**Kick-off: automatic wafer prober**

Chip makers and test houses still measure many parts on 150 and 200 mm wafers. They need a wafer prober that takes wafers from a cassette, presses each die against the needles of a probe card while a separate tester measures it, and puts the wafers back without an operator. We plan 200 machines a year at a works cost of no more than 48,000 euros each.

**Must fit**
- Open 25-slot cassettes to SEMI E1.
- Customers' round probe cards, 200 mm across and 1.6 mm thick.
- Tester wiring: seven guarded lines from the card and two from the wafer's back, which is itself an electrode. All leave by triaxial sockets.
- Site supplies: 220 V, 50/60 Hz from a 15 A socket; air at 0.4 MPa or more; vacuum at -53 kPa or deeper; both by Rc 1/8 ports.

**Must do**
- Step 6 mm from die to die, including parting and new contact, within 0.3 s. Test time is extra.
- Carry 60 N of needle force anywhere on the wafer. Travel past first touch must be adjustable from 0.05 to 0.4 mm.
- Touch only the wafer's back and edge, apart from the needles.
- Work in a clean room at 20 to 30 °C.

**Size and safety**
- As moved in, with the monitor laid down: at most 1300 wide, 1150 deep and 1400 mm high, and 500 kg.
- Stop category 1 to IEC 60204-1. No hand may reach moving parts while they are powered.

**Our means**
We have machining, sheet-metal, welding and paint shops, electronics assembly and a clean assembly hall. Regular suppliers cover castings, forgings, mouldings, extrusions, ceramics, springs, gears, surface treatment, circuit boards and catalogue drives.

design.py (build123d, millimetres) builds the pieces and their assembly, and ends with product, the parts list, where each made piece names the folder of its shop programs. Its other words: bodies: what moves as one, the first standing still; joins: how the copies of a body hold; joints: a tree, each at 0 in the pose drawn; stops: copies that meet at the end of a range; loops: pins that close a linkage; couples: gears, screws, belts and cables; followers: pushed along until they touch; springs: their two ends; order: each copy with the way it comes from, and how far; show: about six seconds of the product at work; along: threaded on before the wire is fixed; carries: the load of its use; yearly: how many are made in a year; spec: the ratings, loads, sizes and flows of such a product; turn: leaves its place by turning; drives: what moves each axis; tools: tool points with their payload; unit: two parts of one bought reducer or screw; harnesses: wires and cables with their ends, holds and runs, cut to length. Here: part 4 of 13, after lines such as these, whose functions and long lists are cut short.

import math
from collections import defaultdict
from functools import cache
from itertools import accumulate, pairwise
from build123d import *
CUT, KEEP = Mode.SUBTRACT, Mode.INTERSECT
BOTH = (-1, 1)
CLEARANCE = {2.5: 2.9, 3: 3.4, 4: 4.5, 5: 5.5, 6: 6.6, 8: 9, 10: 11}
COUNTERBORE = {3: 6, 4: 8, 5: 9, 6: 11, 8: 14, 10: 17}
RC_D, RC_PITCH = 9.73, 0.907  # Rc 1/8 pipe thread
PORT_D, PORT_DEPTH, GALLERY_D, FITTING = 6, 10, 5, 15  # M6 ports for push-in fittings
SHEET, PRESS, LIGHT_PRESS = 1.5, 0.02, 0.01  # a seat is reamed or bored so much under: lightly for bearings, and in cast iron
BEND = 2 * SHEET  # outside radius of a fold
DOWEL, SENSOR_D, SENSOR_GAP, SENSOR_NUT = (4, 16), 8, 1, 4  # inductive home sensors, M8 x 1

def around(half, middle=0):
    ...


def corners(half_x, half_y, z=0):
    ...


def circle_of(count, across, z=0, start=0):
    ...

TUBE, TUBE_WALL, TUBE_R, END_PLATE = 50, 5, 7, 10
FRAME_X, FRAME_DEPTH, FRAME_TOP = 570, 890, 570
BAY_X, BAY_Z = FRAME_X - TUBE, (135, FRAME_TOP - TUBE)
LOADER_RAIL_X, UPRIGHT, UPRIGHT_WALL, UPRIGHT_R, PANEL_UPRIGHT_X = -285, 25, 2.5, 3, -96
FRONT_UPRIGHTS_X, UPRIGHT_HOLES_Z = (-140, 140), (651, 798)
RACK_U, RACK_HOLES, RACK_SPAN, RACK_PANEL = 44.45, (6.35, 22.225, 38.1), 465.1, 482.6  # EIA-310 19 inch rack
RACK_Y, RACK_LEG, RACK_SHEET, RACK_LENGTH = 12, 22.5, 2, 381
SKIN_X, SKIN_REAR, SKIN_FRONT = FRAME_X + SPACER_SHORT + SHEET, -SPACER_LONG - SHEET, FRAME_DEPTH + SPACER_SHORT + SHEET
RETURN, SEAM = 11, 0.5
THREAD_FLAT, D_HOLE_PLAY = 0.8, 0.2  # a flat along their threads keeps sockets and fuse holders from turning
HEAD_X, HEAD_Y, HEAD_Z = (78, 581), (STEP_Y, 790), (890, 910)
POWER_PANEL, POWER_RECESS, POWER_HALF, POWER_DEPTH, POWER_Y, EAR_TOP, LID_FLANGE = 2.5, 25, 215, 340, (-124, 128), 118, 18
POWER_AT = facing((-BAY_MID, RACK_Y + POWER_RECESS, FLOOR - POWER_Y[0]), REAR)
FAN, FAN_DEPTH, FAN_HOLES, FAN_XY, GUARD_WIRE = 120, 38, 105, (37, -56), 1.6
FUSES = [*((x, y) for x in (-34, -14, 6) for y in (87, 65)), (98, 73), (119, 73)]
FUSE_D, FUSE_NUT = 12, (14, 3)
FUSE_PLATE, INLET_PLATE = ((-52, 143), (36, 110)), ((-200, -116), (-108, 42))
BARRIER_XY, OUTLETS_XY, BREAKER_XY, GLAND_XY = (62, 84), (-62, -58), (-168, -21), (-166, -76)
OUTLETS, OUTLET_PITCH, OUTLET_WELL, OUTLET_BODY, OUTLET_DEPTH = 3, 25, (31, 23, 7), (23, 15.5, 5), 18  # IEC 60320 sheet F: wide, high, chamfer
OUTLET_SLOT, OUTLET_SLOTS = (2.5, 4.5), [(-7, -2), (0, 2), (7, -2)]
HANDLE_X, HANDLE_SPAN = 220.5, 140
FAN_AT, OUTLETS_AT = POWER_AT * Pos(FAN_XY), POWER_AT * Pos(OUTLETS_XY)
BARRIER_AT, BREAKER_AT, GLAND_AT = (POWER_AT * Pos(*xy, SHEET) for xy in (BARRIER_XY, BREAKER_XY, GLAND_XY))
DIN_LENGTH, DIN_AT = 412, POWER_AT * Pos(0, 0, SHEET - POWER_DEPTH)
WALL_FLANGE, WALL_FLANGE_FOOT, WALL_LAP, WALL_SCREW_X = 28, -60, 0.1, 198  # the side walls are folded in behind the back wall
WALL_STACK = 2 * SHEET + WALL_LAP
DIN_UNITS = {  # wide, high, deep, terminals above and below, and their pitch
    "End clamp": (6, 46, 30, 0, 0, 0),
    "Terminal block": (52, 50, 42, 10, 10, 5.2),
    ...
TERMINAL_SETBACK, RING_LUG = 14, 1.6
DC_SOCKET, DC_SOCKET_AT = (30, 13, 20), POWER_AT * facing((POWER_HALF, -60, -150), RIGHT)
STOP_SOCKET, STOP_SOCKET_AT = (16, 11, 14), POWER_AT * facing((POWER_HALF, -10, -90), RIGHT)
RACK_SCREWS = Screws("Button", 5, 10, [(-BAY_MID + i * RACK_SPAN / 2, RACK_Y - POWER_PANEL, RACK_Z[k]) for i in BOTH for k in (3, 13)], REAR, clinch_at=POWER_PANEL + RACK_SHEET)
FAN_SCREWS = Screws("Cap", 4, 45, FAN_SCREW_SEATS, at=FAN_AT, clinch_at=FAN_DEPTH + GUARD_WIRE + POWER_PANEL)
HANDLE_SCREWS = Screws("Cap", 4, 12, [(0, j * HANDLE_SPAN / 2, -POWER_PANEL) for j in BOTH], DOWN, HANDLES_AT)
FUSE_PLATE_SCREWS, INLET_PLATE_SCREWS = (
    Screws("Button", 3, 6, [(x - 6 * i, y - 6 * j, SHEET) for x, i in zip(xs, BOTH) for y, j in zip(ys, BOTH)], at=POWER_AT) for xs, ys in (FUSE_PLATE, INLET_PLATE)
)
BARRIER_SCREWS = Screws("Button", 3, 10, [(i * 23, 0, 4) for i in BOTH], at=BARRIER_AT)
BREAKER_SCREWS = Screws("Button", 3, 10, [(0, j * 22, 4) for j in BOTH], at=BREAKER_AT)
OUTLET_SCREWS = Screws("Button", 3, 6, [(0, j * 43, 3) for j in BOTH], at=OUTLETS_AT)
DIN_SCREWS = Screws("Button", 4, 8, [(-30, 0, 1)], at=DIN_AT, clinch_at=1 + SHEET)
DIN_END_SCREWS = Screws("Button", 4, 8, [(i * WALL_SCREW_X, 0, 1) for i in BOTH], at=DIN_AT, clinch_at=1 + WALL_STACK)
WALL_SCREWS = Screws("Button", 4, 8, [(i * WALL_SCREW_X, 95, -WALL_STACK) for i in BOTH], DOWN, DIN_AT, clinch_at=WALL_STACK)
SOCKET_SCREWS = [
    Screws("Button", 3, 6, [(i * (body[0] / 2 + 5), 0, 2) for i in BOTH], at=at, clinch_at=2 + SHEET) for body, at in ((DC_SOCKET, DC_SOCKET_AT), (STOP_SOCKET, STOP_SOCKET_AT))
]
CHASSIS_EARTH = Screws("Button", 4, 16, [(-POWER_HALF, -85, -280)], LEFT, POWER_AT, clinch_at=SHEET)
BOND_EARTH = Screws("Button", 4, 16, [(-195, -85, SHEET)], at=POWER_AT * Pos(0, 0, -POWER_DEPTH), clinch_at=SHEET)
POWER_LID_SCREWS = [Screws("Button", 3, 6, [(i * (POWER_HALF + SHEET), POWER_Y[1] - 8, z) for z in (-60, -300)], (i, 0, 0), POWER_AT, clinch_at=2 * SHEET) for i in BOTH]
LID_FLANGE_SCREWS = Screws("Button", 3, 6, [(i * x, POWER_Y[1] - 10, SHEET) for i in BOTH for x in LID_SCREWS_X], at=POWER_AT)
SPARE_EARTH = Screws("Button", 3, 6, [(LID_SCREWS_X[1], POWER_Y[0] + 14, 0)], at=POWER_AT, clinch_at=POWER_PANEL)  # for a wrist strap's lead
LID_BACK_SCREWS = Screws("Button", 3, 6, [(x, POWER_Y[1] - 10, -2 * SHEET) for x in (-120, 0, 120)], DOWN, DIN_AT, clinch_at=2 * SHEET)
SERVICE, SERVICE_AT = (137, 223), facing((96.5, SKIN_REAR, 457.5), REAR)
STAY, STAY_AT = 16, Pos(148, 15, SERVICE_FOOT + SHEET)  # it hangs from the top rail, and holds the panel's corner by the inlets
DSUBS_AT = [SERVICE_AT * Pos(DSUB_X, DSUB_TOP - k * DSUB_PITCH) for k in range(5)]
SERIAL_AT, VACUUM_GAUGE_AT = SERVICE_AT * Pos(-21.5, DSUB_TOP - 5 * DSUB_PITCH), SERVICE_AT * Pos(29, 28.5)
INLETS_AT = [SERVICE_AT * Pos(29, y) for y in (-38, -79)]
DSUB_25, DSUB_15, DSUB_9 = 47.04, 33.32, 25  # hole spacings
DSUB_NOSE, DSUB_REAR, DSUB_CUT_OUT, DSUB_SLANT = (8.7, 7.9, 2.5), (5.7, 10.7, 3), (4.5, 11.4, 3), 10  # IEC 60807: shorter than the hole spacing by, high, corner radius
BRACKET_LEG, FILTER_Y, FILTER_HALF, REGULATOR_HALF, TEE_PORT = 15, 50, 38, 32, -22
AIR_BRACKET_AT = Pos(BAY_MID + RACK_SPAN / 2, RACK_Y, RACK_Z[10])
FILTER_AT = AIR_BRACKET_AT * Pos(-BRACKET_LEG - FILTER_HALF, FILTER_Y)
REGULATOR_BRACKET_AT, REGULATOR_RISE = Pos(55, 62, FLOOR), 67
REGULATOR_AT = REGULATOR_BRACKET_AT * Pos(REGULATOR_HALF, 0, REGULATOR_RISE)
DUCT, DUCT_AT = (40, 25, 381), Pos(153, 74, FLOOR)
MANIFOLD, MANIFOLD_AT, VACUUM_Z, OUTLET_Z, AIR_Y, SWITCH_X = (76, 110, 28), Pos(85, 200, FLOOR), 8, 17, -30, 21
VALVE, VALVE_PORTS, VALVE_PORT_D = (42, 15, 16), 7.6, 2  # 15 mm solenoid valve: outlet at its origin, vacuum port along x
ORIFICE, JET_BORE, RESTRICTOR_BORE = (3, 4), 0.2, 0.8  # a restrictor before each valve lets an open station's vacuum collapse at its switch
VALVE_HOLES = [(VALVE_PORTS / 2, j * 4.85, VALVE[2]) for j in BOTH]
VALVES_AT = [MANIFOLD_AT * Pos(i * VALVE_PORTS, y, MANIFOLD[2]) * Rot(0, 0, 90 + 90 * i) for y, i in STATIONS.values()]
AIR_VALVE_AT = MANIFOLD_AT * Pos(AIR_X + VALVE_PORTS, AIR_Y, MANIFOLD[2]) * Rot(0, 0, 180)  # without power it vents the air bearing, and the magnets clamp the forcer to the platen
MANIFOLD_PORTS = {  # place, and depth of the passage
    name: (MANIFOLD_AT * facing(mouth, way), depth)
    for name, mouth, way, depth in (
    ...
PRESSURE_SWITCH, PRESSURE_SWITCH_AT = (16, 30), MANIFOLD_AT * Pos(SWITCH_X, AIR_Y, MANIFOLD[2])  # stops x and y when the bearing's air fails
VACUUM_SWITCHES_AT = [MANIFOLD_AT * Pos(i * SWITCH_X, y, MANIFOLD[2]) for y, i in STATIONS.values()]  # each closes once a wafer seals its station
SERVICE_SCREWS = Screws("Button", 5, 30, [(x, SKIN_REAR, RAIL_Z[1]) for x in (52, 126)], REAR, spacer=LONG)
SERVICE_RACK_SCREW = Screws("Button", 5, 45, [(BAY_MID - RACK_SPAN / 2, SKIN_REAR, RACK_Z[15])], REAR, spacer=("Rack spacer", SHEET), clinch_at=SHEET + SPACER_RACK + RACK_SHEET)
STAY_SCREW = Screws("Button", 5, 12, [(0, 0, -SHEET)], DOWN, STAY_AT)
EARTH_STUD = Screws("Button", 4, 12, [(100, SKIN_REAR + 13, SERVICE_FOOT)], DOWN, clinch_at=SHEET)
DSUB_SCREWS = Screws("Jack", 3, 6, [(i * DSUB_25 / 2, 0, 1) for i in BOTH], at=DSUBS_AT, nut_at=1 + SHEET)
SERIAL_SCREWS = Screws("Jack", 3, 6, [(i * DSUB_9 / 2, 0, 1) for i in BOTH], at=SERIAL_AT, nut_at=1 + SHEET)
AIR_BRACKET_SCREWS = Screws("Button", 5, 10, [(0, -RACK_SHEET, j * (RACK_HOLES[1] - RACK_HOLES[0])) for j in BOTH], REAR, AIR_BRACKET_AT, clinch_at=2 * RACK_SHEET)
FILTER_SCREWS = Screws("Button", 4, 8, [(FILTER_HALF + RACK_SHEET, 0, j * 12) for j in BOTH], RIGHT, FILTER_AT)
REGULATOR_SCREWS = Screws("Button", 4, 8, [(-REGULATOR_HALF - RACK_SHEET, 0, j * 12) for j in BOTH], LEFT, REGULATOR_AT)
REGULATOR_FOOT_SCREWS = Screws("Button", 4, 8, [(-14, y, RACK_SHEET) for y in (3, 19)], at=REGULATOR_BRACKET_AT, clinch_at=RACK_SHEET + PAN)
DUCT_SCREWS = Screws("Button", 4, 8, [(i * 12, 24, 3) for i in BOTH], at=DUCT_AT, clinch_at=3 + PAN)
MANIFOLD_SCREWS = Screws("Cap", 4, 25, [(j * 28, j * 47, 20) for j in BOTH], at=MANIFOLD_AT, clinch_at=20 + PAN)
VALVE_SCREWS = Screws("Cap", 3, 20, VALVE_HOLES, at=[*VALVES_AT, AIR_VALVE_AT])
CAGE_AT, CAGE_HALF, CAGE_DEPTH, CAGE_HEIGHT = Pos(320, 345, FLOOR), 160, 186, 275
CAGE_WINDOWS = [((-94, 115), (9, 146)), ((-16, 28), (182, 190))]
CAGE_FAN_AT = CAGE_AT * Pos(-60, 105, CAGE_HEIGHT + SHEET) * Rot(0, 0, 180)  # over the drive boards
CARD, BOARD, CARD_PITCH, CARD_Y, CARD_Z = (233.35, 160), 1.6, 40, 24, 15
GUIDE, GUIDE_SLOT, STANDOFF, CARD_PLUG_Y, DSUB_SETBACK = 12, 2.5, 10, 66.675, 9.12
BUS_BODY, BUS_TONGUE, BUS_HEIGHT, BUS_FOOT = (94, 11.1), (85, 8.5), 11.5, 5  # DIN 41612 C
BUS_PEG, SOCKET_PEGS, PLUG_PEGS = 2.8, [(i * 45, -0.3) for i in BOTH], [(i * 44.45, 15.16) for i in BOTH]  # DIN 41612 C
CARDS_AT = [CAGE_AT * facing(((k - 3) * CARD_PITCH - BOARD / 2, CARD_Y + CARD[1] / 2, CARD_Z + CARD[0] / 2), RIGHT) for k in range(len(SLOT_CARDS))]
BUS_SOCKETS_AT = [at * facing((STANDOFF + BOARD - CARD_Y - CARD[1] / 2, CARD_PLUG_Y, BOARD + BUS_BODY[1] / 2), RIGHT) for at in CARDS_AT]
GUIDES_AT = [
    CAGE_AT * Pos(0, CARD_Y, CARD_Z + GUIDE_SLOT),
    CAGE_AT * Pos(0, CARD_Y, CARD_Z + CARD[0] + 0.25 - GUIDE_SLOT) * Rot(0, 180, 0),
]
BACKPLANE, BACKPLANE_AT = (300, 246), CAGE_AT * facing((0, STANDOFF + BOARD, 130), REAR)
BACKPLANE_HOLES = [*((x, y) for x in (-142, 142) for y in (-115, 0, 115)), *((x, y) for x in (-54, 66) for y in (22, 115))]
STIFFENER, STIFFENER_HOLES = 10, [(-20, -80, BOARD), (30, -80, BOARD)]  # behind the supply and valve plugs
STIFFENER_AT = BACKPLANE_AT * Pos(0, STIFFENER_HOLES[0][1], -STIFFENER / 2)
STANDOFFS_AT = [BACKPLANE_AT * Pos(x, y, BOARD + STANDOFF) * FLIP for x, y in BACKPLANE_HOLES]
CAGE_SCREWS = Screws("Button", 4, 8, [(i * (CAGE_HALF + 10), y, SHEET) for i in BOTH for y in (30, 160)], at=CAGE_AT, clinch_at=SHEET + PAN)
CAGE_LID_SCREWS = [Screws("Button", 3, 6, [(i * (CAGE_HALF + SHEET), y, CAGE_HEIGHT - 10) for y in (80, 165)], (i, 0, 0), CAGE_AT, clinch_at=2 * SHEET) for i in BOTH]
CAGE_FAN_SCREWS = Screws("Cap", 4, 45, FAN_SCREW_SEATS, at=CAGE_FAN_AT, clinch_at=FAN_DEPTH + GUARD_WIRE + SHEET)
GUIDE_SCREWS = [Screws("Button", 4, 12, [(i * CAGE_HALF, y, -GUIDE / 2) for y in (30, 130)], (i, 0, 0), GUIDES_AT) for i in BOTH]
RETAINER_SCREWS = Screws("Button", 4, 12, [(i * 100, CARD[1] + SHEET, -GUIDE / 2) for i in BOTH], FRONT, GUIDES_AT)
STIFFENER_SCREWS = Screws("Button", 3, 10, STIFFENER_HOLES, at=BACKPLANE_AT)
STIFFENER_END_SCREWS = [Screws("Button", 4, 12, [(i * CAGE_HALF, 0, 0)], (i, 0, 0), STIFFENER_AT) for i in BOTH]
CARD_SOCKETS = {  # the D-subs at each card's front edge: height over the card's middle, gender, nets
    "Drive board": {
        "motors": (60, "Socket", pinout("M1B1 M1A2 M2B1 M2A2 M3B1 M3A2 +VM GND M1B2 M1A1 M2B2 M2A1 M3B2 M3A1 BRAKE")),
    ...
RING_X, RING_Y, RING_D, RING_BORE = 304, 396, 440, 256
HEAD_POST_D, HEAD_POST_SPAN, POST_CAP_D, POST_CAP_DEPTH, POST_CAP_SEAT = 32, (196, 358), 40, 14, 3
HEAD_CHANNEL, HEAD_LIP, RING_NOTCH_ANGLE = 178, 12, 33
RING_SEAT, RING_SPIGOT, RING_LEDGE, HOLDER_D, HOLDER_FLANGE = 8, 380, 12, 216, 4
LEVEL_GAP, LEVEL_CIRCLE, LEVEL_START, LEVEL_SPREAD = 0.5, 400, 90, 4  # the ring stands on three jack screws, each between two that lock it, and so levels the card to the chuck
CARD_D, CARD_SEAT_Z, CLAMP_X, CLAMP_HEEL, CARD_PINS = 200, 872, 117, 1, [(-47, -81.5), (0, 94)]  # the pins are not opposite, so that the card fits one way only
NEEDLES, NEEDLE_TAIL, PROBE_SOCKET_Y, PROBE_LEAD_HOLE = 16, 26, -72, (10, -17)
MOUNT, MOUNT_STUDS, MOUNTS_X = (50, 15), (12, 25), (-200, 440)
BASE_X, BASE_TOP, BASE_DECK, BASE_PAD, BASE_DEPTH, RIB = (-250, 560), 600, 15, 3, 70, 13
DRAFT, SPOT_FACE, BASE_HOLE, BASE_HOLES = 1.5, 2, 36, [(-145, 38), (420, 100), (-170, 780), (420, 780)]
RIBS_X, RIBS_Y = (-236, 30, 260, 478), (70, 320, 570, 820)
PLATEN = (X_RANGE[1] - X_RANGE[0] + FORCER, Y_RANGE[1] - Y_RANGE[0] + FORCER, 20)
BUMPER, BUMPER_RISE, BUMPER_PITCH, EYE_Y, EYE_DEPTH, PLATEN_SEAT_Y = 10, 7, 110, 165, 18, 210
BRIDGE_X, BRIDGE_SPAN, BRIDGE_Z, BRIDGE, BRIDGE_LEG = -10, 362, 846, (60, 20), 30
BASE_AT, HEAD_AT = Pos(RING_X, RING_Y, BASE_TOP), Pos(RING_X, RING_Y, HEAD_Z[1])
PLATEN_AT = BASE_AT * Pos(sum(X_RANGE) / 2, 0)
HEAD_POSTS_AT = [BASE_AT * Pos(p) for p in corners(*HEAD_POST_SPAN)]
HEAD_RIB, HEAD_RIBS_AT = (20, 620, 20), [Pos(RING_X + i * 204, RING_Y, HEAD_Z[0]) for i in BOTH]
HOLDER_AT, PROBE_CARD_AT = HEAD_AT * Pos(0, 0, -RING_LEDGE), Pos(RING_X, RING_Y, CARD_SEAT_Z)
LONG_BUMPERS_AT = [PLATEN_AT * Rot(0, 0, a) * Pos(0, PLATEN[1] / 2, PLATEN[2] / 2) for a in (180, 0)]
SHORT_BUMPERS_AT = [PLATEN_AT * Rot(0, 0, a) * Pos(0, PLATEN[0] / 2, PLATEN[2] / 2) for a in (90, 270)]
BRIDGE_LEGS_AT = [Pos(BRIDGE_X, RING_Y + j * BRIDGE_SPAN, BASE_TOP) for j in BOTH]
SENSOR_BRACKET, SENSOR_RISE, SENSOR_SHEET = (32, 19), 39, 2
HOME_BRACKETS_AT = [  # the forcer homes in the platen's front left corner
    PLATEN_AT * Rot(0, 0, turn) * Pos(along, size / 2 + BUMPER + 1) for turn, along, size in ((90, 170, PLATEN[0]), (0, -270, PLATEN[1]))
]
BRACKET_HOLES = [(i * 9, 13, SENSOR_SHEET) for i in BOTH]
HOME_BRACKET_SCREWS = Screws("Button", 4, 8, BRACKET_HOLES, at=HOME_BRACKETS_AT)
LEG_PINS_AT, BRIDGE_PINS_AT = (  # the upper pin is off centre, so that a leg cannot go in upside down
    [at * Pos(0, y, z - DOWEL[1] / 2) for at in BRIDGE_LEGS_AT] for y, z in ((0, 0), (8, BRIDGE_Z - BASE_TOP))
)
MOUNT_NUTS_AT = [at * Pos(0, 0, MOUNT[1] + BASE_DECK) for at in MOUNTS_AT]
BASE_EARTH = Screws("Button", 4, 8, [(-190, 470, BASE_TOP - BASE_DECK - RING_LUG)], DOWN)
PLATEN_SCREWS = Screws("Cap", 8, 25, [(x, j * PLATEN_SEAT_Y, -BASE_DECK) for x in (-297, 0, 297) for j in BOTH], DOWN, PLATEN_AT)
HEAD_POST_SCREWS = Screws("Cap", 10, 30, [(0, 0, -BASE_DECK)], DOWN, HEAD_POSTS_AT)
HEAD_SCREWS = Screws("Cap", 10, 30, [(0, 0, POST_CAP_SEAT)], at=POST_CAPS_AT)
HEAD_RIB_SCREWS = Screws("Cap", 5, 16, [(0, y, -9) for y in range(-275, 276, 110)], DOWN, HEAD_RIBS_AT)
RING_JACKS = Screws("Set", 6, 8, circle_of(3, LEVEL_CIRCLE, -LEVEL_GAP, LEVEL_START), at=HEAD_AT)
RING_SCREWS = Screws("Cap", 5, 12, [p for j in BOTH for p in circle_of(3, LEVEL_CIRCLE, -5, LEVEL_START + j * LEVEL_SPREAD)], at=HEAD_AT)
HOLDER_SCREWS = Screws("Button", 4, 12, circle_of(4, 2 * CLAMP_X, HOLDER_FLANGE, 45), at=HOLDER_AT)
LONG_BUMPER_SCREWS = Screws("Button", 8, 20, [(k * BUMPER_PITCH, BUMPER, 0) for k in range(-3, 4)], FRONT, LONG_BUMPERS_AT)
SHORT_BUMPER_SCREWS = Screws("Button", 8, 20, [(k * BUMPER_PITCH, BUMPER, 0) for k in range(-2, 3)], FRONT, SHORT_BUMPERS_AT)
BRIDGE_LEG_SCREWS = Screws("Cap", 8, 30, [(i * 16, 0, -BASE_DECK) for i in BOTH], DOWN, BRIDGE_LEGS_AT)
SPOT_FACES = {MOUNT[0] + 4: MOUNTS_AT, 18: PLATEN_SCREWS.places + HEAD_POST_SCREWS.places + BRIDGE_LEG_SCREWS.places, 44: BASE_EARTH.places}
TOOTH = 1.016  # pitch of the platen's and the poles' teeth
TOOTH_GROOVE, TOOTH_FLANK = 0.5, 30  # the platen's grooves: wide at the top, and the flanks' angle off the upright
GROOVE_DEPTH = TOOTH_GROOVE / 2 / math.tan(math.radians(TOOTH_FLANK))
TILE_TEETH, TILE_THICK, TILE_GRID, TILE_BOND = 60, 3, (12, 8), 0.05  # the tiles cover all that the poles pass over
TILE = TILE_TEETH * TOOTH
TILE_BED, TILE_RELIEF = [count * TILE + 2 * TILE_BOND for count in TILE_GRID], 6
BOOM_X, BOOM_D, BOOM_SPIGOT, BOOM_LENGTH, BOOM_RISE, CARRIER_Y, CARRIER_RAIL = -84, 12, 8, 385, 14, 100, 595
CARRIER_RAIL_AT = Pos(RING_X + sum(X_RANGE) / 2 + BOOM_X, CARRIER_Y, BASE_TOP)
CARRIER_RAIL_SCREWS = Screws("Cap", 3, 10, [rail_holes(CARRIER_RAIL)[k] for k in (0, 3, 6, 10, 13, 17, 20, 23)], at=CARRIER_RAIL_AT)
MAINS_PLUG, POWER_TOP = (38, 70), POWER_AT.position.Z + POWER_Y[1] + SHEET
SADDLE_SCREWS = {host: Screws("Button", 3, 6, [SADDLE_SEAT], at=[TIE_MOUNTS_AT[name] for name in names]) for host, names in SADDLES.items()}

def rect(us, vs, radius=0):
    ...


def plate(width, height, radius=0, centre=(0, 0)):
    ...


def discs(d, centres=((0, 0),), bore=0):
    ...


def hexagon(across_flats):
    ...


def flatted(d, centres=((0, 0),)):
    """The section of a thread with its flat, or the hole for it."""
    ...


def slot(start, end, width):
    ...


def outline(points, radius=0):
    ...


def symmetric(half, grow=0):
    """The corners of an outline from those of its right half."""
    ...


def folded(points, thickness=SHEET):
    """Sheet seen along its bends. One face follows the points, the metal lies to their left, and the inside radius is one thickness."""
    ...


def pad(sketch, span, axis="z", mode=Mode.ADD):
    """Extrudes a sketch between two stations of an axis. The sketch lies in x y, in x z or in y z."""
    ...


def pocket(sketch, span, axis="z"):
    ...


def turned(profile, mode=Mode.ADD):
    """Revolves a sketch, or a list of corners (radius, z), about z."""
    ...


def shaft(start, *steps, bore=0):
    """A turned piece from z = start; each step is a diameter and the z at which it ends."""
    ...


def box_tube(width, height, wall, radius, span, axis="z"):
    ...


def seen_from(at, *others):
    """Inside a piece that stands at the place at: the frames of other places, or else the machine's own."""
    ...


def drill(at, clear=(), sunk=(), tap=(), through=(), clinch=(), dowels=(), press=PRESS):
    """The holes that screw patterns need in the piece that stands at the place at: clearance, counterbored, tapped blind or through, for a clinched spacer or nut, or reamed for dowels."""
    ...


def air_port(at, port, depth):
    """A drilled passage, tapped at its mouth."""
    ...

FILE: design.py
# Power module


def make_power_panel():
    through, cheek = (-POWER_PANEL, 0), POWER_HALF - SHEET
    ear = [(cheek, -POWER_PANEL), (cheek, POWER_RECESS), (RACK_PANEL / 2, POWER_RECESS)]  # EIA-310
    with BuildPart() as panel:
        pad(folded([(-x, z) for x, z in reversed(ear)] + ear, POWER_PANEL), (POWER_Y[0] + BEND, EAR_TOP), "y")
        pad(rect(around(cheek - 2 * POWER_PANEL), (POWER_Y[0] + SHEET, POWER_Y[1] - SHEET)), through)
        pocket(discs(FAN - 6, [FAN_XY]), through)
        pocket(flatted(FUSE_D + D_HOLE_PLAY, FUSES), through)
        pocket(discs(20.5, [GLAND_XY]), through)
        pocket(plate(20, 35, 1, BREAKER_XY), through)
        pocket(plate(35, 79, 1, OUTLETS_XY), through)
        pocket(plate(36, 10, 1, BARRIER_XY), through)
        with seen_from(POWER_AT, *RACK_SCREWS.places):
            pocket(slot((-1.8, 0), (1.8, 0), 6.4), through)  # EIA-310
        drill(POWER_AT, clear=[HANDLE_SCREWS])
        drill(POWER_AT, clinch=[FAN_SCREWS, SPARE_EARTH], tap=[FUSE_PLATE_SCREWS, INLET_PLATE_SCREWS, BARRIER_SCREWS, BREAKER_SCREWS, OUTLET_SCREWS, LID_FLANGE_SCREWS])
    return panel.part


def make_fuse_plate():
    with BuildPart() as fuses:
        pad(rect(*FUSE_PLATE, 2), (0, SHEET))
        pocket(discs(12.4, FUSES), (0, SHEET))
        pocket(plate(36, 10, 1, BARRIER_XY), (0, SHEET))
        drill(POWER_AT, clear=[FUSE_PLATE_SCREWS, BARRIER_SCREWS])
    return fuses.part


def make_inlet_plate():
    with BuildPart() as inlet:
        pad(rect(*INLET_PLATE, 2), (0, SHEET))
        pocket(discs(20.5, [GLAND_XY]), (0, SHEET))
        pocket(plate(20, 35, 1, BREAKER_XY), (0, SHEET))
        drill(POWER_AT, clear=[INLET_PLATE_SCREWS, BREAKER_SCREWS])
    return inlet.part


def make_power_chassis():
    bottom, top, ledge = POWER_Y[0], POWER_Y[1] - SHEET, POWER_RECESS - POWER_PANEL - SEAM
    back = SHEET - POWER_DEPTH - WALL_STACK
    flange = [(POWER_HALF - WALL_FLANGE, back), (POWER_HALF, back), (POWER_HALF, 0)]
    with BuildPart() as chassis:
        pad(folded([(-POWER_HALF, top), (-POWER_HALF, bottom), (POWER_HALF, bottom), (POWER_HALF, top)]), (BEND - POWER_DEPTH, ledge))
        pad(folded([(bottom, ledge), (bottom, -POWER_DEPTH), (top, -POWER_DEPTH)]), around(POWER_HALF - BEND), "x")
        for corner in (flange, [(-x, z) for x, z in reversed(flange)]):
            pad(folded(corner), (WALL_FLANGE_FOOT, top), "y")
        with BuildSketch(Plane.XY.offset(-POWER_DEPTH)):
            with GridLocations(14, 180, 26, 2):
                SlotOverall(36, 5, rotation=90)
        extrude(amount=SHEET, mode=CUT)
        for (width, height, _), at in ((DC_SOCKET, DC_SOCKET_AT), (STOP_SOCKET, STOP_SOCKET_AT)):
            with seen_from(POWER_AT, at):
                pocket(plate(width + 1, height + 1, 1), (-SHEET, 0))
        drill(POWER_AT, clinch=[DIN_SCREWS, DIN_END_SCREWS, WALL_SCREWS, LID_BACK_SCREWS, CHASSIS_EARTH, BOND_EARTH, *POWER_LID_SCREWS, *SOCKET_SCREWS])
    return chassis.part


def make_power_lid():
    half, top, back = POWER_HALF + SHEET, POWER_Y[1] + SHEET, -POWER_DEPTH - SHEET
    with BuildPart() as lid:
        pad(folded([(half, top - LID_FLANGE), (half, top), (-half, top), (-half, top - LID_FLANGE)]), (back + BEND, -SHEET))
        pad(folded([(top, back + BEND), (top, SHEET), (top - LID_FLANGE, SHEET)]), around(POWER_HALF - 8), "x")
        pad(folded([(top - LID_FLANGE, back), (top, back), (top, -SHEET)]), around(POWER_HALF - WALL_FLANGE - 1), "x")
        drill(POWER_AT, clear=[*POWER_LID_SCREWS, LID_FLANGE_SCREWS, LID_BACK_SCREWS])
    return lid.part


def make_din_rail():  # EN 60715, 35 x 7.5
    half = [(13.5, 0), (13.5, 6.5), (17.5, 6.5), (17.5, 7.5), (12.5, 7.5), (12.5, 1)]
    with BuildPart() as rail:
        pad(outline(symmetric(half)), around(DIN_LENGTH / 2), "x")
        drill(DIN_AT, clear=[DIN_SCREWS, DIN_END_SCREWS])
    return rail.part


@cache
def make_din_unit(name):
    width, height, depth, above, below, pitch = DIN_UNITS[name]
    with BuildPart() as unit:
        pad(plate(width, height, 1.5), (4, depth + 4))
        pocket(outline(symmetric([(15, 4), (15, 6.5), (17.5, 6.5), (17.5, 7.5)])), around(width), "x")
        for j, count in zip(BOTH, (below, above)):
            pocket(plate(width, 24, centre=(0, j * height / 2)), (depth - 8, depth + 4))
            if ways := [(k - (count - 1) / 2) * pitch for k in range(count)]:
                pocket(discs(3.6, [(x, depth - TERMINAL_SETBACK) for x in ways]), (j * (height / 2 - 2), j * height / 2), "y")
                pocket(discs(3.6, [(x, j * (height / 2 - 6)) for x in ways]), (depth - 10, depth - 8))
    return unit.part


def flanged_socket(body, at, screws):
    width, height, depth = body
    with BuildPart() as socket:
        pad(plate(width + 18, height + 3, 2), (0, 2))
        pad(plate(width, height, 1), (-depth, 0))
        drill(at, clear=[screws])
    return socket.part


def make_dc_socket():
    return flanged_socket(DC_SOCKET, DC_SOCKET_AT, SOCKET_SCREWS[0])


def make_stop_socket():
    return flanged_socket(STOP_SOCKET, STOP_SOCKET_AT, SOCKET_SCREWS[1])


@cache
def make_fan_frame():
    with BuildPart() as frame:
        pad(plate(FAN, FAN, 6), (0, FAN_DEPTH))
        pocket(discs(FAN - 5), (0, FAN_DEPTH))
        with PolarLocations(0, 2, 45, 180):
            pad(plate(FAN, 5), (0, 3))
        shaft(0, (46, 5), (8, 28), (12, 30))
        drill(FAN_AT, clear=[FAN_SCREWS])
    return frame.part


@cache
def make_fan_rotor():
    with BuildPart() as rotor:
        with PolarLocations(0, 7):
            pad(outline([(-12, 9), (-10, 9), (12, 32), (10, 32)]), (18, 54), "x")
        shaft(5.05, (48, 35))
        turned([(0, 5), (4.03, 5), (4.03, 27.95), (6.2, 27.95), (6.2, 35), (0, 35)], CUT)
    return rotor.part


@cache
def make_fan_guard():
    eyes = corners(FAN_HOLES / 2, FAN_HOLES / 2)
    with BuildPart() as guard:
        with PolarLocations(0, 2, 45, 180):
            pad(plate(FAN_HOLES * math.sqrt(2), 3), (0, GUARD_WIRE))
        for d in range(26, FAN, 11):
            pad(discs(d, bore=d - 2 * GUARD_WIRE), (1, 2.8))
        pad(discs(16), (0, 2.8))
        pad(discs(9, eyes), (0, GUARD_WIRE))
        pocket(discs(CLEARANCE[4], eyes), (0, GUARD_WIRE))
    return guard.part


@cache
def make_rack_handle():
    half = HANDLE_SPAN / 2
    with BuildPart() as handle:
        with BuildLine():
            FilletPolyline((0, -half, 0), (0, -half, 34), (0, half, 34), (0, half, 0), radius=12)
        with BuildSketch():
            with Locations((0, -half)):
                Circle(4.5)
        sweep()
        pocket(discs(4, [(0, -half), (0, half)]), (0, 11))
    return handle.part


@cache
def make_fuse_holder():
    with BuildPart() as holder:
        shaft(0, (15, 3), (FUSE_D, 9))
        pad(flatted(FUSE_D), (-32, 0))
        pocket(plate(8, 1.2), (7.5, 9))
    return holder.part


def make_barrier_strip():
    with BuildPart() as strip:
        pad(plate(54, 28, 1), (0, 4))
        pad(plate(38, 28), (4, 15))
        with GridLocations(9, 0, 4, 1):
            pocket(rect(around(3.7), (-14, 6)), (7, 15))
            pad(discs(6, [(0, -4)]), (7, 10))
        drill(BARRIER_AT, clear=[BARRIER_SCREWS])
    return strip.part


def outlet_section(width, height, corner):
    return outline(symmetric([(width / 2, -height / 2), (width / 2, height / 2 - corner), (width / 2 - corner, height / 2)]), 1.5)


def make_outlet_strip():
    well = (3 - OUTLET_DEPTH, 3)
    with BuildPart() as strip:
        pad(plate(46, 94, 2), (0, 3))
        pad(plate(34, 78, 1), (-24, 0))
        with GridLocations(0, OUTLET_PITCH, 1, OUTLETS):
            pocket(outlet_section(*OUTLET_WELL), well)
            pad(outlet_section(*OUTLET_BODY), well)
            for centre in OUTLET_SLOTS:
                pocket(plate(*OUTLET_SLOT, centre=centre), well)
        drill(OUTLETS_AT, clear=[OUTLET_SCREWS])
    return strip.part


def make_breaker():
    with BuildPart() as breaker:
        pad(plate(28, 52, 2), (0, 4))
        pad(plate(19, 34, 1), (-45, 0))
        drill(BREAKER_AT, clear=[BREAKER_SCREWS])
    return breaker.part


def make_breaker_rocker():
    with BuildPart() as rocker:
        pad(outline([(-12, 4), (12, 4), (12, 11), (0, 7), (-12, 6)]), around(6), "x")
    return rocker.part


def make_cord_gland():
    with BuildPart() as gland:
        shaft(-10, (20, 0), (22, 22))
        fillet(gland.edges().sort_by(Axis.Z)[-1], 3)
        pad(hexagon(24), (0, 5))
        pocket(discs(13), (-10, 22))
    return gland.part


def make_mains_plug():
    across, length = MAINS_PLUG
    with BuildPart() as plug:
        pad(plate(across, across, 12, (0, across / 2)), (0, length), "y")
        pad(discs(5, [(x, across / 2 + z) for x, z, _ in circle_of(3, 22, start=90)]), (length, length + 18), "y")
    return plug.part


# Service panel and air gear


def d_shell(spacing, shorter, height, radius, wall=0):
    x, y = (spacing - shorter) / 2 - radius, height / 2 - radius
    with BuildSketch(mode=Mode.PRIVATE) as sketch:
        Polygon(*symmetric([(x - 2 * y * math.tan(math.radians(DSUB_SLANT)), -y), (x, y)]), align=None)
        offset(amount=radius - wall)
    return sketch.sketch


def make_service_panel():
    half, tall, depth = SERVICE[0] / 2, SERVICE[1] / 2, SKIN_REAR + SEAM
    with BuildPart() as panel:
        pad(folded([(half, depth), (half, 0), (-half, 0), (-half, depth)]), (BEND - tall, tall), "y")
        pad(folded([(tall, 0), (-tall, 0), (-tall, depth)]), around(half - BEND), "x")
        with seen_from(SERVICE_AT, STAY_AT):
            pad(rect(around(STAY / 2), (-STAY, STAY / 2)), (-SHEET, 0))
        for places, cut_out in ((DSUBS_AT, d_shell(DSUB_25, *DSUB_CUT_OUT)), ([SERIAL_AT], d_shell(DSUB_9, *DSUB_CUT_OUT)), (INLETS_AT, discs(14.3)), ([VACUUM_GAUGE_AT], discs(40.4))):
            with seen_from(SERVICE_AT, *places):
                pocket(cut_out, (-SHEET, 0))
        drill(SERVICE_AT, clear=[STAY_SCREW], tap=[DSUB_SCREWS, SERIAL_SCREWS], clinch=[SERVICE_SCREWS, SERVICE_RACK_SCREW, EARTH_STUD])
    return panel.part


@cache
def make_d_socket(spacing):
    with BuildPart() as socket:
        pad(plate(spacing + 6, 12.5, 1), (0, 1))
        pad(d_shell(spacing, *DSUB_REAR), (-9, 0))
        pad(d_shell(spacing, *DSUB_NOSE), (1, 7))
        pocket(d_shell(spacing, *DSUB_NOSE, wall=1), (5, 7))
        pocket(discs(3.2, [(i * spacing / 2, 0) for i in BOTH]), (0, 1))
    return socket.part


@cache
def make_bulkhead():
    with BuildPart() as union:
        shaft(-22, (12, -12), (14, 0))
        pad(hexagon(17), (0, 14))
        pocket(discs(RC_D), (5, 14))  # Rc 1/8
        pocket(discs(4), (-22, 5))
    return union.part


def gauge_face(top):
    """The recess for the dial, and the pointer over it."""
    pocket(discs(37, bore=3), (top - 4, top))
    with Locations(Rot(0, 0, 35)):
        pad(outline([(-6, -1.5), (15, -0.4), (15, 0.4), (-6, 1.5)]), (top - 2, top - 1))


def make_vacuum_gauge():
    with BuildPart() as gauge:
        shaft(-34, (10, -22), (40, 0), (46, 5))
        gauge_face(5)
    return gauge.part


@cache
def make_air_gauge():
    with BuildPart() as gauge:
        shaft(-6, (RC_D, 0), (14, 3), (41, 24))
        gauge_face(24)
    return gauge.part


@cache
def make_dial():
    with BuildPart() as dial:
        pad(discs(37, bore=3), (0, 1))
        with PolarLocations(15.5, 11, -45, 297):
            pocket(plate(3.5, 0.7), (0.7, 1))
    return dial.part


def make_regulator_bracket():
    with BuildPart() as bracket:
        pad(folded([(-22, 0), (0, 0), (0, REGULATOR_RISE + 20)], RACK_SHEET), (-7, 28), "y")
        drill(REGULATOR_BRACKET_AT, clear=[REGULATOR_SCREWS, REGULATOR_FOOT_SCREWS])
    return bracket.part


def make_air_bracket():
    with BuildPart() as bracket:
        pad(folded([(-BRACKET_LEG, FILTER_Y + 14), (-BRACKET_LEG, -RACK_SHEET), (9, -RACK_SHEET)], RACK_SHEET), around(26))
        drill(AIR_BRACKET_AT, clear=[AIR_BRACKET_SCREWS, FILTER_SCREWS])
    return bracket.part


def make_filter_body():
    with BuildPart() as body:
        shaft(-46, (64, -22), (68, 22))
        pad(plate(30, 38, 4), around(FILTER_HALF), "x")
        pad(discs(26), (-37, 0), "y")
        pocket(discs(15), (-37, -33), "y")
        pocket(discs(RC_D, [(0, 5)]), (-FILTER_HALF, 9 - FILTER_HALF), "x")
        drill(FILTER_AT, tap=[FILTER_SCREWS])
    return body.part


def make_filter_plug():
    with BuildPart() as plug:
        pad(discs(15), (-38, -33), "y")
        pocket(hexagon(6), (-38, -35), "y")
    return plug.part


def make_filter_bonnet():
    with BuildPart() as bonnet:
        turned([(0, 22), (33, 22), (33, 32), (28, 38), (26, 88), (21, 94), (21, 124), (17, 130), (0, 130)])
        with PolarLocations(22, 12):
            pocket(discs(4), (98, 130))
    return bonnet.part


def make_filter_bowl():
    with BuildPart() as bowl:
        shaft(-132, (56, -46))
        fillet(bowl.edges().sort_by(Axis.Z)[0], 14)
        shaft(-142, (10, -132))
        with PolarLocations(0, 3, -65):
            for z in (-66, -92):
                pocket(slot((0, z - 5), (0, z + 5), 8), (23, 30), "x")
    return bowl.part


def make_gauge_tee():
    with BuildPart() as tee:
        pad(plate(18, 18, 3), (TEE_PORT - 10, 0), "x")
        pad(discs(RC_D), (0, 7), "x")
        pocket(discs(RC_D, [(TEE_PORT, 0)]), (-9, -1), "y")
        pocket(discs(4), (TEE_PORT - 2, 7), "x")
    return tee.part


def make_bearing_regulator():
    with BuildPart() as body:
        pad(plate(2 * REGULATOR_HALF, 36, 4), around(20))
        shaft(-32, (30, -20))
        pocket(discs(RC_D, [(0, -4)]), (-18, -10), "y")
        drill(REGULATOR_AT, tap=[REGULATOR_SCREWS])
    return body.part


def make_regulator_knob():
    with BuildPart() as knob:
        shaft(-58, (28, -32))
        with PolarLocations(15, 10):
            pocket(discs(4), (-58, -38))
    return knob.part


def make_wire_duct():
    width, depth, height = DUCT
    with BuildPart() as duct:
        box_tube(width, depth, 1.5, 3, (0, height))
        pad(rect(around(width / 2 - 3), (depth / 2 - 1, 32)), (0, 3))
        with Locations(*((0, 0, z) for z in range(30, height - 20, 40))):
            pocket(plate(24, 20, 2), (0, depth), "y")
        drill(DUCT_AT, clear=[DUCT_SCREWS])
    return duct.part

def make_valve_manifold():
    """The vacuum gallery runs lengthwise under the three vacuum valves; their outlets lead off above it to either side, each past its switch."""
    with BuildPart() as manifold:
        pad(plate(*MANIFOLD[:2]), (0, MANIFOLD[2]))
        for port, depth in MANIFOLD_PORTS.values():
            air_port(MANIFOLD_AT, port, depth)
        for port in (PRESSURE_SWITCH_AT, *VACUUM_SWITCHES_AT):
            air_port(MANIFOLD_AT, port, PORT_DEPTH)
        with seen_from(MANIFOLD_AT, *VALVES_AT):
            pocket(discs(VALVE_PORT_D), (OUTLET_Z - MANIFOLD[2], 0))
            pocket(discs(ORIFICE[0] - PRESS, [(VALVE_PORTS, 0)]), (VACUUM_Z - MANIFOLD[2], 0))
        with seen_from(MANIFOLD_AT, AIR_VALVE_AT):
            pocket(discs(VALVE_PORT_D, [(0, 0), (VALVE_PORTS, 0)]), (OUTLET_Z - MANIFOLD[2], 0))
        drill(MANIFOLD_AT, sunk=[MANIFOLD_SCREWS], tap=[VALVE_SCREWS])
    return manifold.part


@cache
def make_solenoid_valve():
    length, width, height = VALVE
    with BuildPart() as valve:
        pad(rect((-5, length - 5), around(width / 2), 1), (0, height))
        pad(rect((length - 15, length - 5), around(width / 2 - 2), 1), (height, height + 4))
        pocket(discs(1.5, [(0, 0), (VALVE_PORTS, 0)]), (0, 5))
        pocket(discs(3.2, VALVE_HOLES), (0, height))
    return valve.part


def diaphragm_switch():
    with BuildPart() as switch:
        shaft(-5, (PORT_D, 0), (12, 5), PRESSURE_SWITCH)
        pad(hexagon(14), (0, 5))
        pocket(discs(2), (-5, 3))
    return switch.part


def make_pressure_switch():
    return diaphragm_switch()


@cache
def make_vacuum_switch():
    return diaphragm_switch()


# Card cage


def make_card_cage():
    with BuildPart() as cage:
        pad(folded([(-CAGE_HALF, CAGE_DEPTH), (-CAGE_HALF, 0), (CAGE_HALF, 0), (CAGE_HALF, CAGE_DEPTH)]), (BEND, CAGE_HEIGHT - SHEET))
        pad(folded([(CAGE_HALF - SHEET, 20), (CAGE_HALF - SHEET, 0), (CAGE_HALF + 18, 0)]), (2 * BEND, CAGE_DEPTH), "y")
        pad(folded([(-CAGE_HALF - 18, 0), (SHEET - CAGE_HALF, 0), (SHEET - CAGE_HALF, 20)]), (2 * BEND, CAGE_DEPTH), "y")
        for xs, zs in CAGE_WINDOWS:
            pocket(rect(xs, zs, 2), (0, SHEET), "y")
        with seen_from(CAGE_AT, *STANDOFFS_AT):
            pocket(discs(4.2), (0, SHEET))
        drill(CAGE_AT, clear=[CAGE_SCREWS, *GUIDE_SCREWS, *STIFFENER_END_SCREWS], clinch=CAGE_LID_SCREWS)
    return cage.part


def make_cage_lid():
    half, top = CAGE_HALF + SHEET, CAGE_HEIGHT + SHEET
    with BuildPart() as lid:
        pad(folded([(half, top - LID_FLANGE), (half, top), (-half, top), (-half, top - LID_FLANGE)]), (BEND, CAGE_DEPTH), "y")
        with seen_from(CAGE_AT, CAGE_FAN_AT):
            pocket(discs(FAN - 6), (-SHEET, 0))
        drill(CAGE_AT, clear=CAGE_LID_SCREWS, clinch=[CAGE_FAN_SCREWS])
    return lid.part


@cache
def make_card_guide():
    with BuildPart() as guide:
        pad(rect(around(CAGE_HALF - SHEET), (-6, CARD[1])), (-GUIDE, 0))
        with GridLocations(CARD_PITCH, 0, len(CARDS_AT), 1):
            pocket(slot((0, 0.5), (0, CARD[1]), 2), (-GUIDE_SLOT, 0))
        with GridLocations(CARD_PITCH, 0, len(CARDS_AT) - 1, 1):
            pocket(slot((0, 30), (0, CARD[1] - 36), 24), (-GUIDE, 0))
        drill(GUIDES_AT[0], tap=[*GUIDE_SCREWS, RETAINER_SCREWS])
    return guide.part


@cache
def make_card_retainer():
    with BuildPart() as retainer:
        pad(rect(around(140), (-GUIDE, 8), 2), (CARD[1], CARD[1] + SHEET), "y")
        drill(GUIDES_AT[0], clear=[RETAINER_SCREWS])
    return retainer.part


def eurocard(name):
    with BuildPart() as card:
        pad(plate(CARD[1], CARD[0]), (0, BOARD))
        with seen_from(CARDS_AT[0], BUS_SOCKETS_AT[0]):
            pocket(discs(BUS_PEG + 0.05, PLUG_PEGS), (-BUS_BODY[1], 0), "y")
        for y, _, pins in CARD_SOCKETS[name].values():
            spacing = {9: DSUB_9, 15: DSUB_15, 25: DSUB_25}[len(pins)]
            pocket(discs(3.2, [(CARD[1] / 2 - DSUB_SETBACK, y + j * spacing / 2) for j in BOTH]), (0, BOARD))
    return card.part


def make_controller_board():
    return eurocard("Controller board")


def make_vision_board():
    return eurocard("Vision board")


def make_tester_board():
    return eurocard("Tester board")


@cache
def make_drive_board():
    return eurocard("Drive board")


@cache
def make_card_socket():
    with BuildPart() as socket:
        pad(plate(*BUS_BODY), (0, BUS_FOOT))
        pad(plate(*BUS_TONGUE), (BUS_FOOT, BUS_HEIGHT))
        pad(discs(BUS_PEG, SOCKET_PEGS), (-BOARD, 0))
    return socket.part


@cache
def make_card_plug():
    with BuildPart() as plug:
        pad(plate(*BUS_BODY), (BUS_FOOT, BUS_FOOT + 12.7))
        pocket(plate(BUS_TONGUE[0] + 0.2, BUS_TONGUE[1] + 0.2), (BUS_FOOT, BUS_HEIGHT))
        pad(discs(BUS_PEG, PLUG_PEGS), (-BUS_BODY[1] / 2 - BOARD, 0), "y")
    return plug.part


def make_backplane_rail():
    with BuildPart() as rail:
        pad(plate(STIFFENER, STIFFENER), around(CAGE_HALF - SHEET), "x")
        drill(STIFFENER_AT, tap=STIFFENER_END_SCREWS, through=[STIFFENER_SCREWS])
    return rail.part


def make_backplane():
    with BuildPart() as board:
        pad(plate(*BACKPLANE, 2), (0, BOARD))
        pocket(discs(3.2, BACKPLANE_HOLES + STIFFENER_HOLES), (0, BOARD))
        with seen_from(BACKPLANE_AT, *BUS_SOCKETS_AT):
            pocket(discs(BUS_PEG + 0.05, SOCKET_PEGS), (-BOARD, 0))
    return board.part


# Base, platen, head plate and bridge


def drafted(sketch, z, rise, mode=Mode.ADD, taper=DRAFT):
    add(extrude(Pos(0, 0, z) * sketch, rise, taper=taper, mode=Mode.PRIVATE), mode=mode)


def base_casting(stock=0):
    """The mould parts at the deck's underside; stock: what the pads have over their machined height."""
    left, right = BASE_X
    parting, depth = BASE_TOP - BASE_DECK - SPOT_FACE, BASE_DEPTH - BASE_DECK - SPOT_FACE
    notch = [(i * (UPRIGHT / 2 + 8), y) for i, ys in zip(BOTH, ((2, UPRIGHT + 8), (UPRIGHT + 8, 2))) for y in ys]
    rear, front = [(PANEL_UPRIGHT_X + x, y) for x, y in notch], [(middle - x, FRAME_DEPTH - y) for middle in reversed(FRONT_UPRIGHTS_X) for x, y in notch]
    corner = [(BAY_X - 3, 2), (BAY_X - 3, TUBE + 6), (right, TUBE + 6)]
    pads = (
        (plate(PLATEN[0] - 90, 36, 6), [PLATEN_AT * Pos(0, j * PLATEN_SEAT_Y) for j in BOTH]),
        (discs(HEAD_POST_D), HEAD_POSTS_AT),
        (discs(26), MOUNT_NUTS_AT),
        (plate(BRIDGE[0] + 6, BRIDGE_LEG + 6, 4), BRIDGE_LEGS_AT),
        (plate(CARRIER_RAIL + 6, 20, 4), [CARRIER_RAIL_AT]),
        (rect(around(SENSOR_BRACKET[0] / 2 + 1), (-1, SENSOR_BRACKET[1] - 1), 3), HOME_BRACKETS_AT),
    )
    with BuildPart() as casting:
        with seen_from(BASE_AT):
            drafted(rect((RIBS_X[0] - RIB / 2, RIBS_X[-1] + RIB / 2), (RIBS_Y[0] - RIB / 2, RIBS_Y[-1] + RIB / 2), 20), parting, -depth)
            inset = RIB / 2 - depth * math.tan(math.radians(DRAFT))
            for x0, x1 in pairwise(RIBS_X):
                for y0, y1 in pairwise(RIBS_Y):
                    drafted(rect((x0 + inset, x1 - inset), (y0 + inset, y1 - inset), 10), parting - depth, depth, CUT)
            deck = [(left, 2), *rear, *corner, *((x, FRAME_DEPTH - y) for x, y in reversed(corner)), *front, (left, FRAME_DEPTH - 2)]
            drafted(outline(deck, 6), parting, BASE_TOP - BASE_PAD - parting)
        roots = casting.edges().filter_by_position(Axis.Z, *around(0.1, parting - BASE_TOP))
        rim = casting.faces().filter_by_position(Axis.Z, *around(0.1, parting - BASE_TOP)).sort_by(lambda face: face.bounding_box().size.X)[-1].outer_wire()
        fillet(roots - rim.edges(), 4)
        for shape, places in pads:
            with seen_from(BASE_AT, *places):
                drafted(shape, -BASE_PAD, BASE_PAD + stock, taper=20)
        deck = casting.faces().filter_by_position(Axis.Z, *around(0.1, -BASE_PAD)).sort_by(SortBy.AREA)[-1]
        fillet([edge for wire in deck.inner_wires() for edge in wire.edges()], 2)
    return casting.part


def make_base():
    with BuildPart() as base:
        add(base_casting())
        with seen_from(BASE_AT):
            pocket(discs(BASE_HOLE, BASE_HOLES), (BASE_TOP - BASE_DECK - SPOT_FACE, BASE_TOP))  # for cables and slings
            for d, places in SPOT_FACES.items():
                spots = discs(d, [tuple(at.position) for at in places])
                pocket(spots, (BASE_TOP - BASE_DECK - SPOT_FACE, BASE_TOP - BASE_DECK))
        with seen_from(BASE_AT, *MOUNT_NUTS_AT):
            pocket(discs(CLEARANCE[8]), (-BASE_DECK, 0))
        drill(BASE_AT, clear=[PLATEN_SCREWS, HEAD_POST_SCREWS, BRIDGE_LEG_SCREWS], dowels=[LEG_PINS_AT], press=LIGHT_PRESS)
        drill(BASE_AT, tap=[CARRIER_RAIL_SCREWS, HOME_BRACKET_SCREWS, BASE_EARTH, SADDLE_SCREWS["Base-1"]])
    return base.part


@cache
def make_sensor_bracket():
    width, foot = SENSOR_BRACKET
    with BuildPart() as bracket:
        pad(folded([(0, SENSOR_RISE + 9), (0, 0), (foot, 0)], SENSOR_SHEET), around(width / 2), "x")
        pocket(discs(SENSOR_D + 0.4, [(0, SENSOR_RISE)]), (0, SENSOR_SHEET), "y")
        pocket(discs(CLEARANCE[4], BRACKET_HOLES), (0, SENSOR_SHEET))
    return bracket.part


@cache
def make_home_sensor(length):
    with BuildPart() as sensor:
        shaft(0, (SENSOR_D - 1.2, 1), (SENSOR_D, length - 3), (SENSOR_D - 1.2, length))
    return sensor.part


@cache
def make_rubber_mount():
    """11 of rubber, bonded between two steel plates that each carry a stud."""
    with BuildPart() as mount:
        shaft(-MOUNT_STUDS[0], (8, 0), MOUNT, (8, MOUNT[1] + MOUNT_STUDS[1]))
    return mount.part


def make_platen():
    """Back iron of the planar motor's stator. Its rim and the butted tiles lie face down on a granite master while they are bonded, so that the glue takes up their scatter; the whole face is then lapped."""
    bed = (PLATEN[2] - TILE_THICK - TILE_BOND, PLATEN[2])
    with BuildPart() as platen:
        pad(plate(*PLATEN[:2]), (0, PLATEN[2]))
        pocket(plate(*TILE_BED), bed)
        pocket(discs(TILE_RELIEF, corners(TILE_BED[0] / 2, TILE_BED[1] / 2)), bed)
        for i in BOTH:
            pocket(discs(10, [(j * EYE_Y, bed[0] / 2) for j in BOTH]), (i * (PLATEN[0] / 2 - EYE_DEPTH), i * PLATEN[0] / 2), "x")  # M10 for eye bolts
        drill(PLATEN_AT, tap=[PLATEN_SCREWS, LONG_BUMPER_SCREWS, SHORT_BUMPER_SCREWS])
    return platen.part


def tooth_line():
    """The outline of a row of a tile's teeth; it begins and ends in the middle of a groove."""
    return [(-TILE / 2, -GROOVE_DEPTH), *((k * TOOTH + u - TILE / 2, z) for k in range(TILE_TEETH) for u, z in ((TOOTH_GROOVE / 2, 0), (TOOTH - TOOTH_GROOVE / 2, 0), (TOOTH, -GROOVE_DEPTH)))]


@cache
def make_platen_tile():
    """The stator's square teeth. A tile is whole pitches wide, so that the pitch runs on across each joint; its epoxy coat fills the grooves, and is lapped flush with the teeth."""
    comb = outline([(TILE / 2, -TILE_THICK), *reversed(tooth_line()), (-TILE / 2, -TILE_THICK)])
    with BuildPart() as tile:
        pad(comb, around(TILE / 2), "y")
        pad(comb, around(TILE / 2), "x", KEEP)
    return tile.part


def bumper(length, at, screws):
    with BuildPart() as bar:
        pad(rect((0, BUMPER), (0.5 - PLATEN[2] / 2, PLATEN[2] / 2 + BUMPER_RISE)), around(length / 2), "x")
        drill(at, clear=[screws])
    return bar.part


@cache
def make_long_bumper():
    return bumper(PLATEN[0], LONG_BUMPERS_AT[0], LONG_BUMPER_SCREWS)


@cache
def make_short_bumper():
    return bumper(PLATEN[1], SHORT_BUMPERS_AT[0], SHORT_BUMPER_SCREWS)


def tapped_rod(d, length, thread, depth):
    with BuildPart() as rod:
        shaft(0, (d, length))
        chamfer(rod.edges().filter_by(GeomType.CIRCLE), 0.5)
        pocket(discs(thread), (0, depth))
        pocket(discs(thread), (length - depth, length))
    return rod.part


@cache
def make_head_post():
    return tapped_rod(HEAD_POST_D, HEAD_Z[0] - BASE_TOP, 10, 28)


def make_head_plate():
    bottom, top = HEAD_Z
    thickness = top - bottom
    with BuildPart() as head:
        with seen_from(HEAD_AT):
            pad(rect(HEAD_X, HEAD_Y, 3), (top - HEAD_LIP, top))
            pad(rect(HEAD_X, (HEAD_Y[0] + 2, HEAD_Y[1] - 2), 3), (bottom, top - HEAD_LIP))
        pocket(rect(around(HEAD_CHANNEL / 2), (HEAD_Y[0] - RING_Y, 0)), (-thickness, -HEAD_LIP))
        pocket(discs(RING_D + 0.4), (-RING_SEAT - LEVEL_GAP, 0))
        pocket(discs(RING_SPIGOT), (-thickness, 0))
        pocket(discs(POST_CAP_D, corners(*HEAD_POST_SPAN)), (-POST_CAP_DEPTH, 0))
        drill(HEAD_AT, clear=[HEAD_SCREWS], tap=[HEAD_RIB_SCREWS], through=[RING_SCREWS])
    return head.part


@cache
def make_head_rib():
    """Stiffens the head plate where the insert ring's opening leaves it narrow. It is of the plate's own metal, so that warmth does not bow the two."""
    with BuildPart() as rib:
        pad(plate(*HEAD_RIB[:2]), (-HEAD_RIB[2], 0))
        drill(HEAD_RIBS_AT[0], sunk=[HEAD_RIB_SCREWS])
    return rib.part


@cache
def make_head_washer():
    with BuildPart() as washer:
        shaft(0, (POST_CAP_D - 0.4, POST_CAP_DEPTH), bore=CLEARANCE[10])
        pocket(discs(COUNTERBORE[10]), (POST_CAP_SEAT, POST_CAP_DEPTH))
    return washer.part


def make_insert_ring():
    with BuildPart() as ring:
        shaft(HEAD_Z[0] - HEAD_Z[1], (RING_SPIGOT - 0.1, -RING_SEAT), (RING_D, 0), bore=HOLDER_D)
        pocket(discs(RING_BORE), (-RING_LEDGE, 0))
        with Locations(Rot(0, 0, RING_NOTCH_ANGLE)):
            pocket(slot((RING_BORE / 2 - 10, 0), (RING_BORE / 2 + 24, 0), 26), (-6, 0))
        drill(HEAD_AT, sunk=[RING_SCREWS], tap=[HOLDER_SCREWS, RING_JACKS])
        pocket(discs(5, circle_of(2, 2 * CLAMP_X)), (HEAD_Z[0] - HEAD_Z[1], 0))
    return ring.part


CARD_DROP = HEAD_Z[1] - RING_LEDGE - CARD_SEAT_Z


def make_card_holder():
    with BuildPart() as holder:
        shaft(-CARD_DROP - 3, (HOLDER_D - 0.1, 0), (RING_BORE - 2, HOLDER_FLANGE), bore=CARD_D - 24)
        pocket(discs(CARD_D + 0.4), (-CARD_DROP, HOLDER_FLANGE))
        pocket(discs(CLEARANCE[5], circle_of(2, 2 * CLAMP_X)), (0, HOLDER_FLANGE))
        pocket(discs(3 - PRESS, CARD_PINS), (-CARD_DROP - 3, -CARD_DROP))
        pocket(discs(PROBE_LEAD_HOLE[0], [(0, PROBE_LEAD_HOLE[1])]), (-HOLDER_D / 2, 0), "y")
        drill(HOLDER_AT, clear=[HOLDER_SCREWS])
    return holder.part
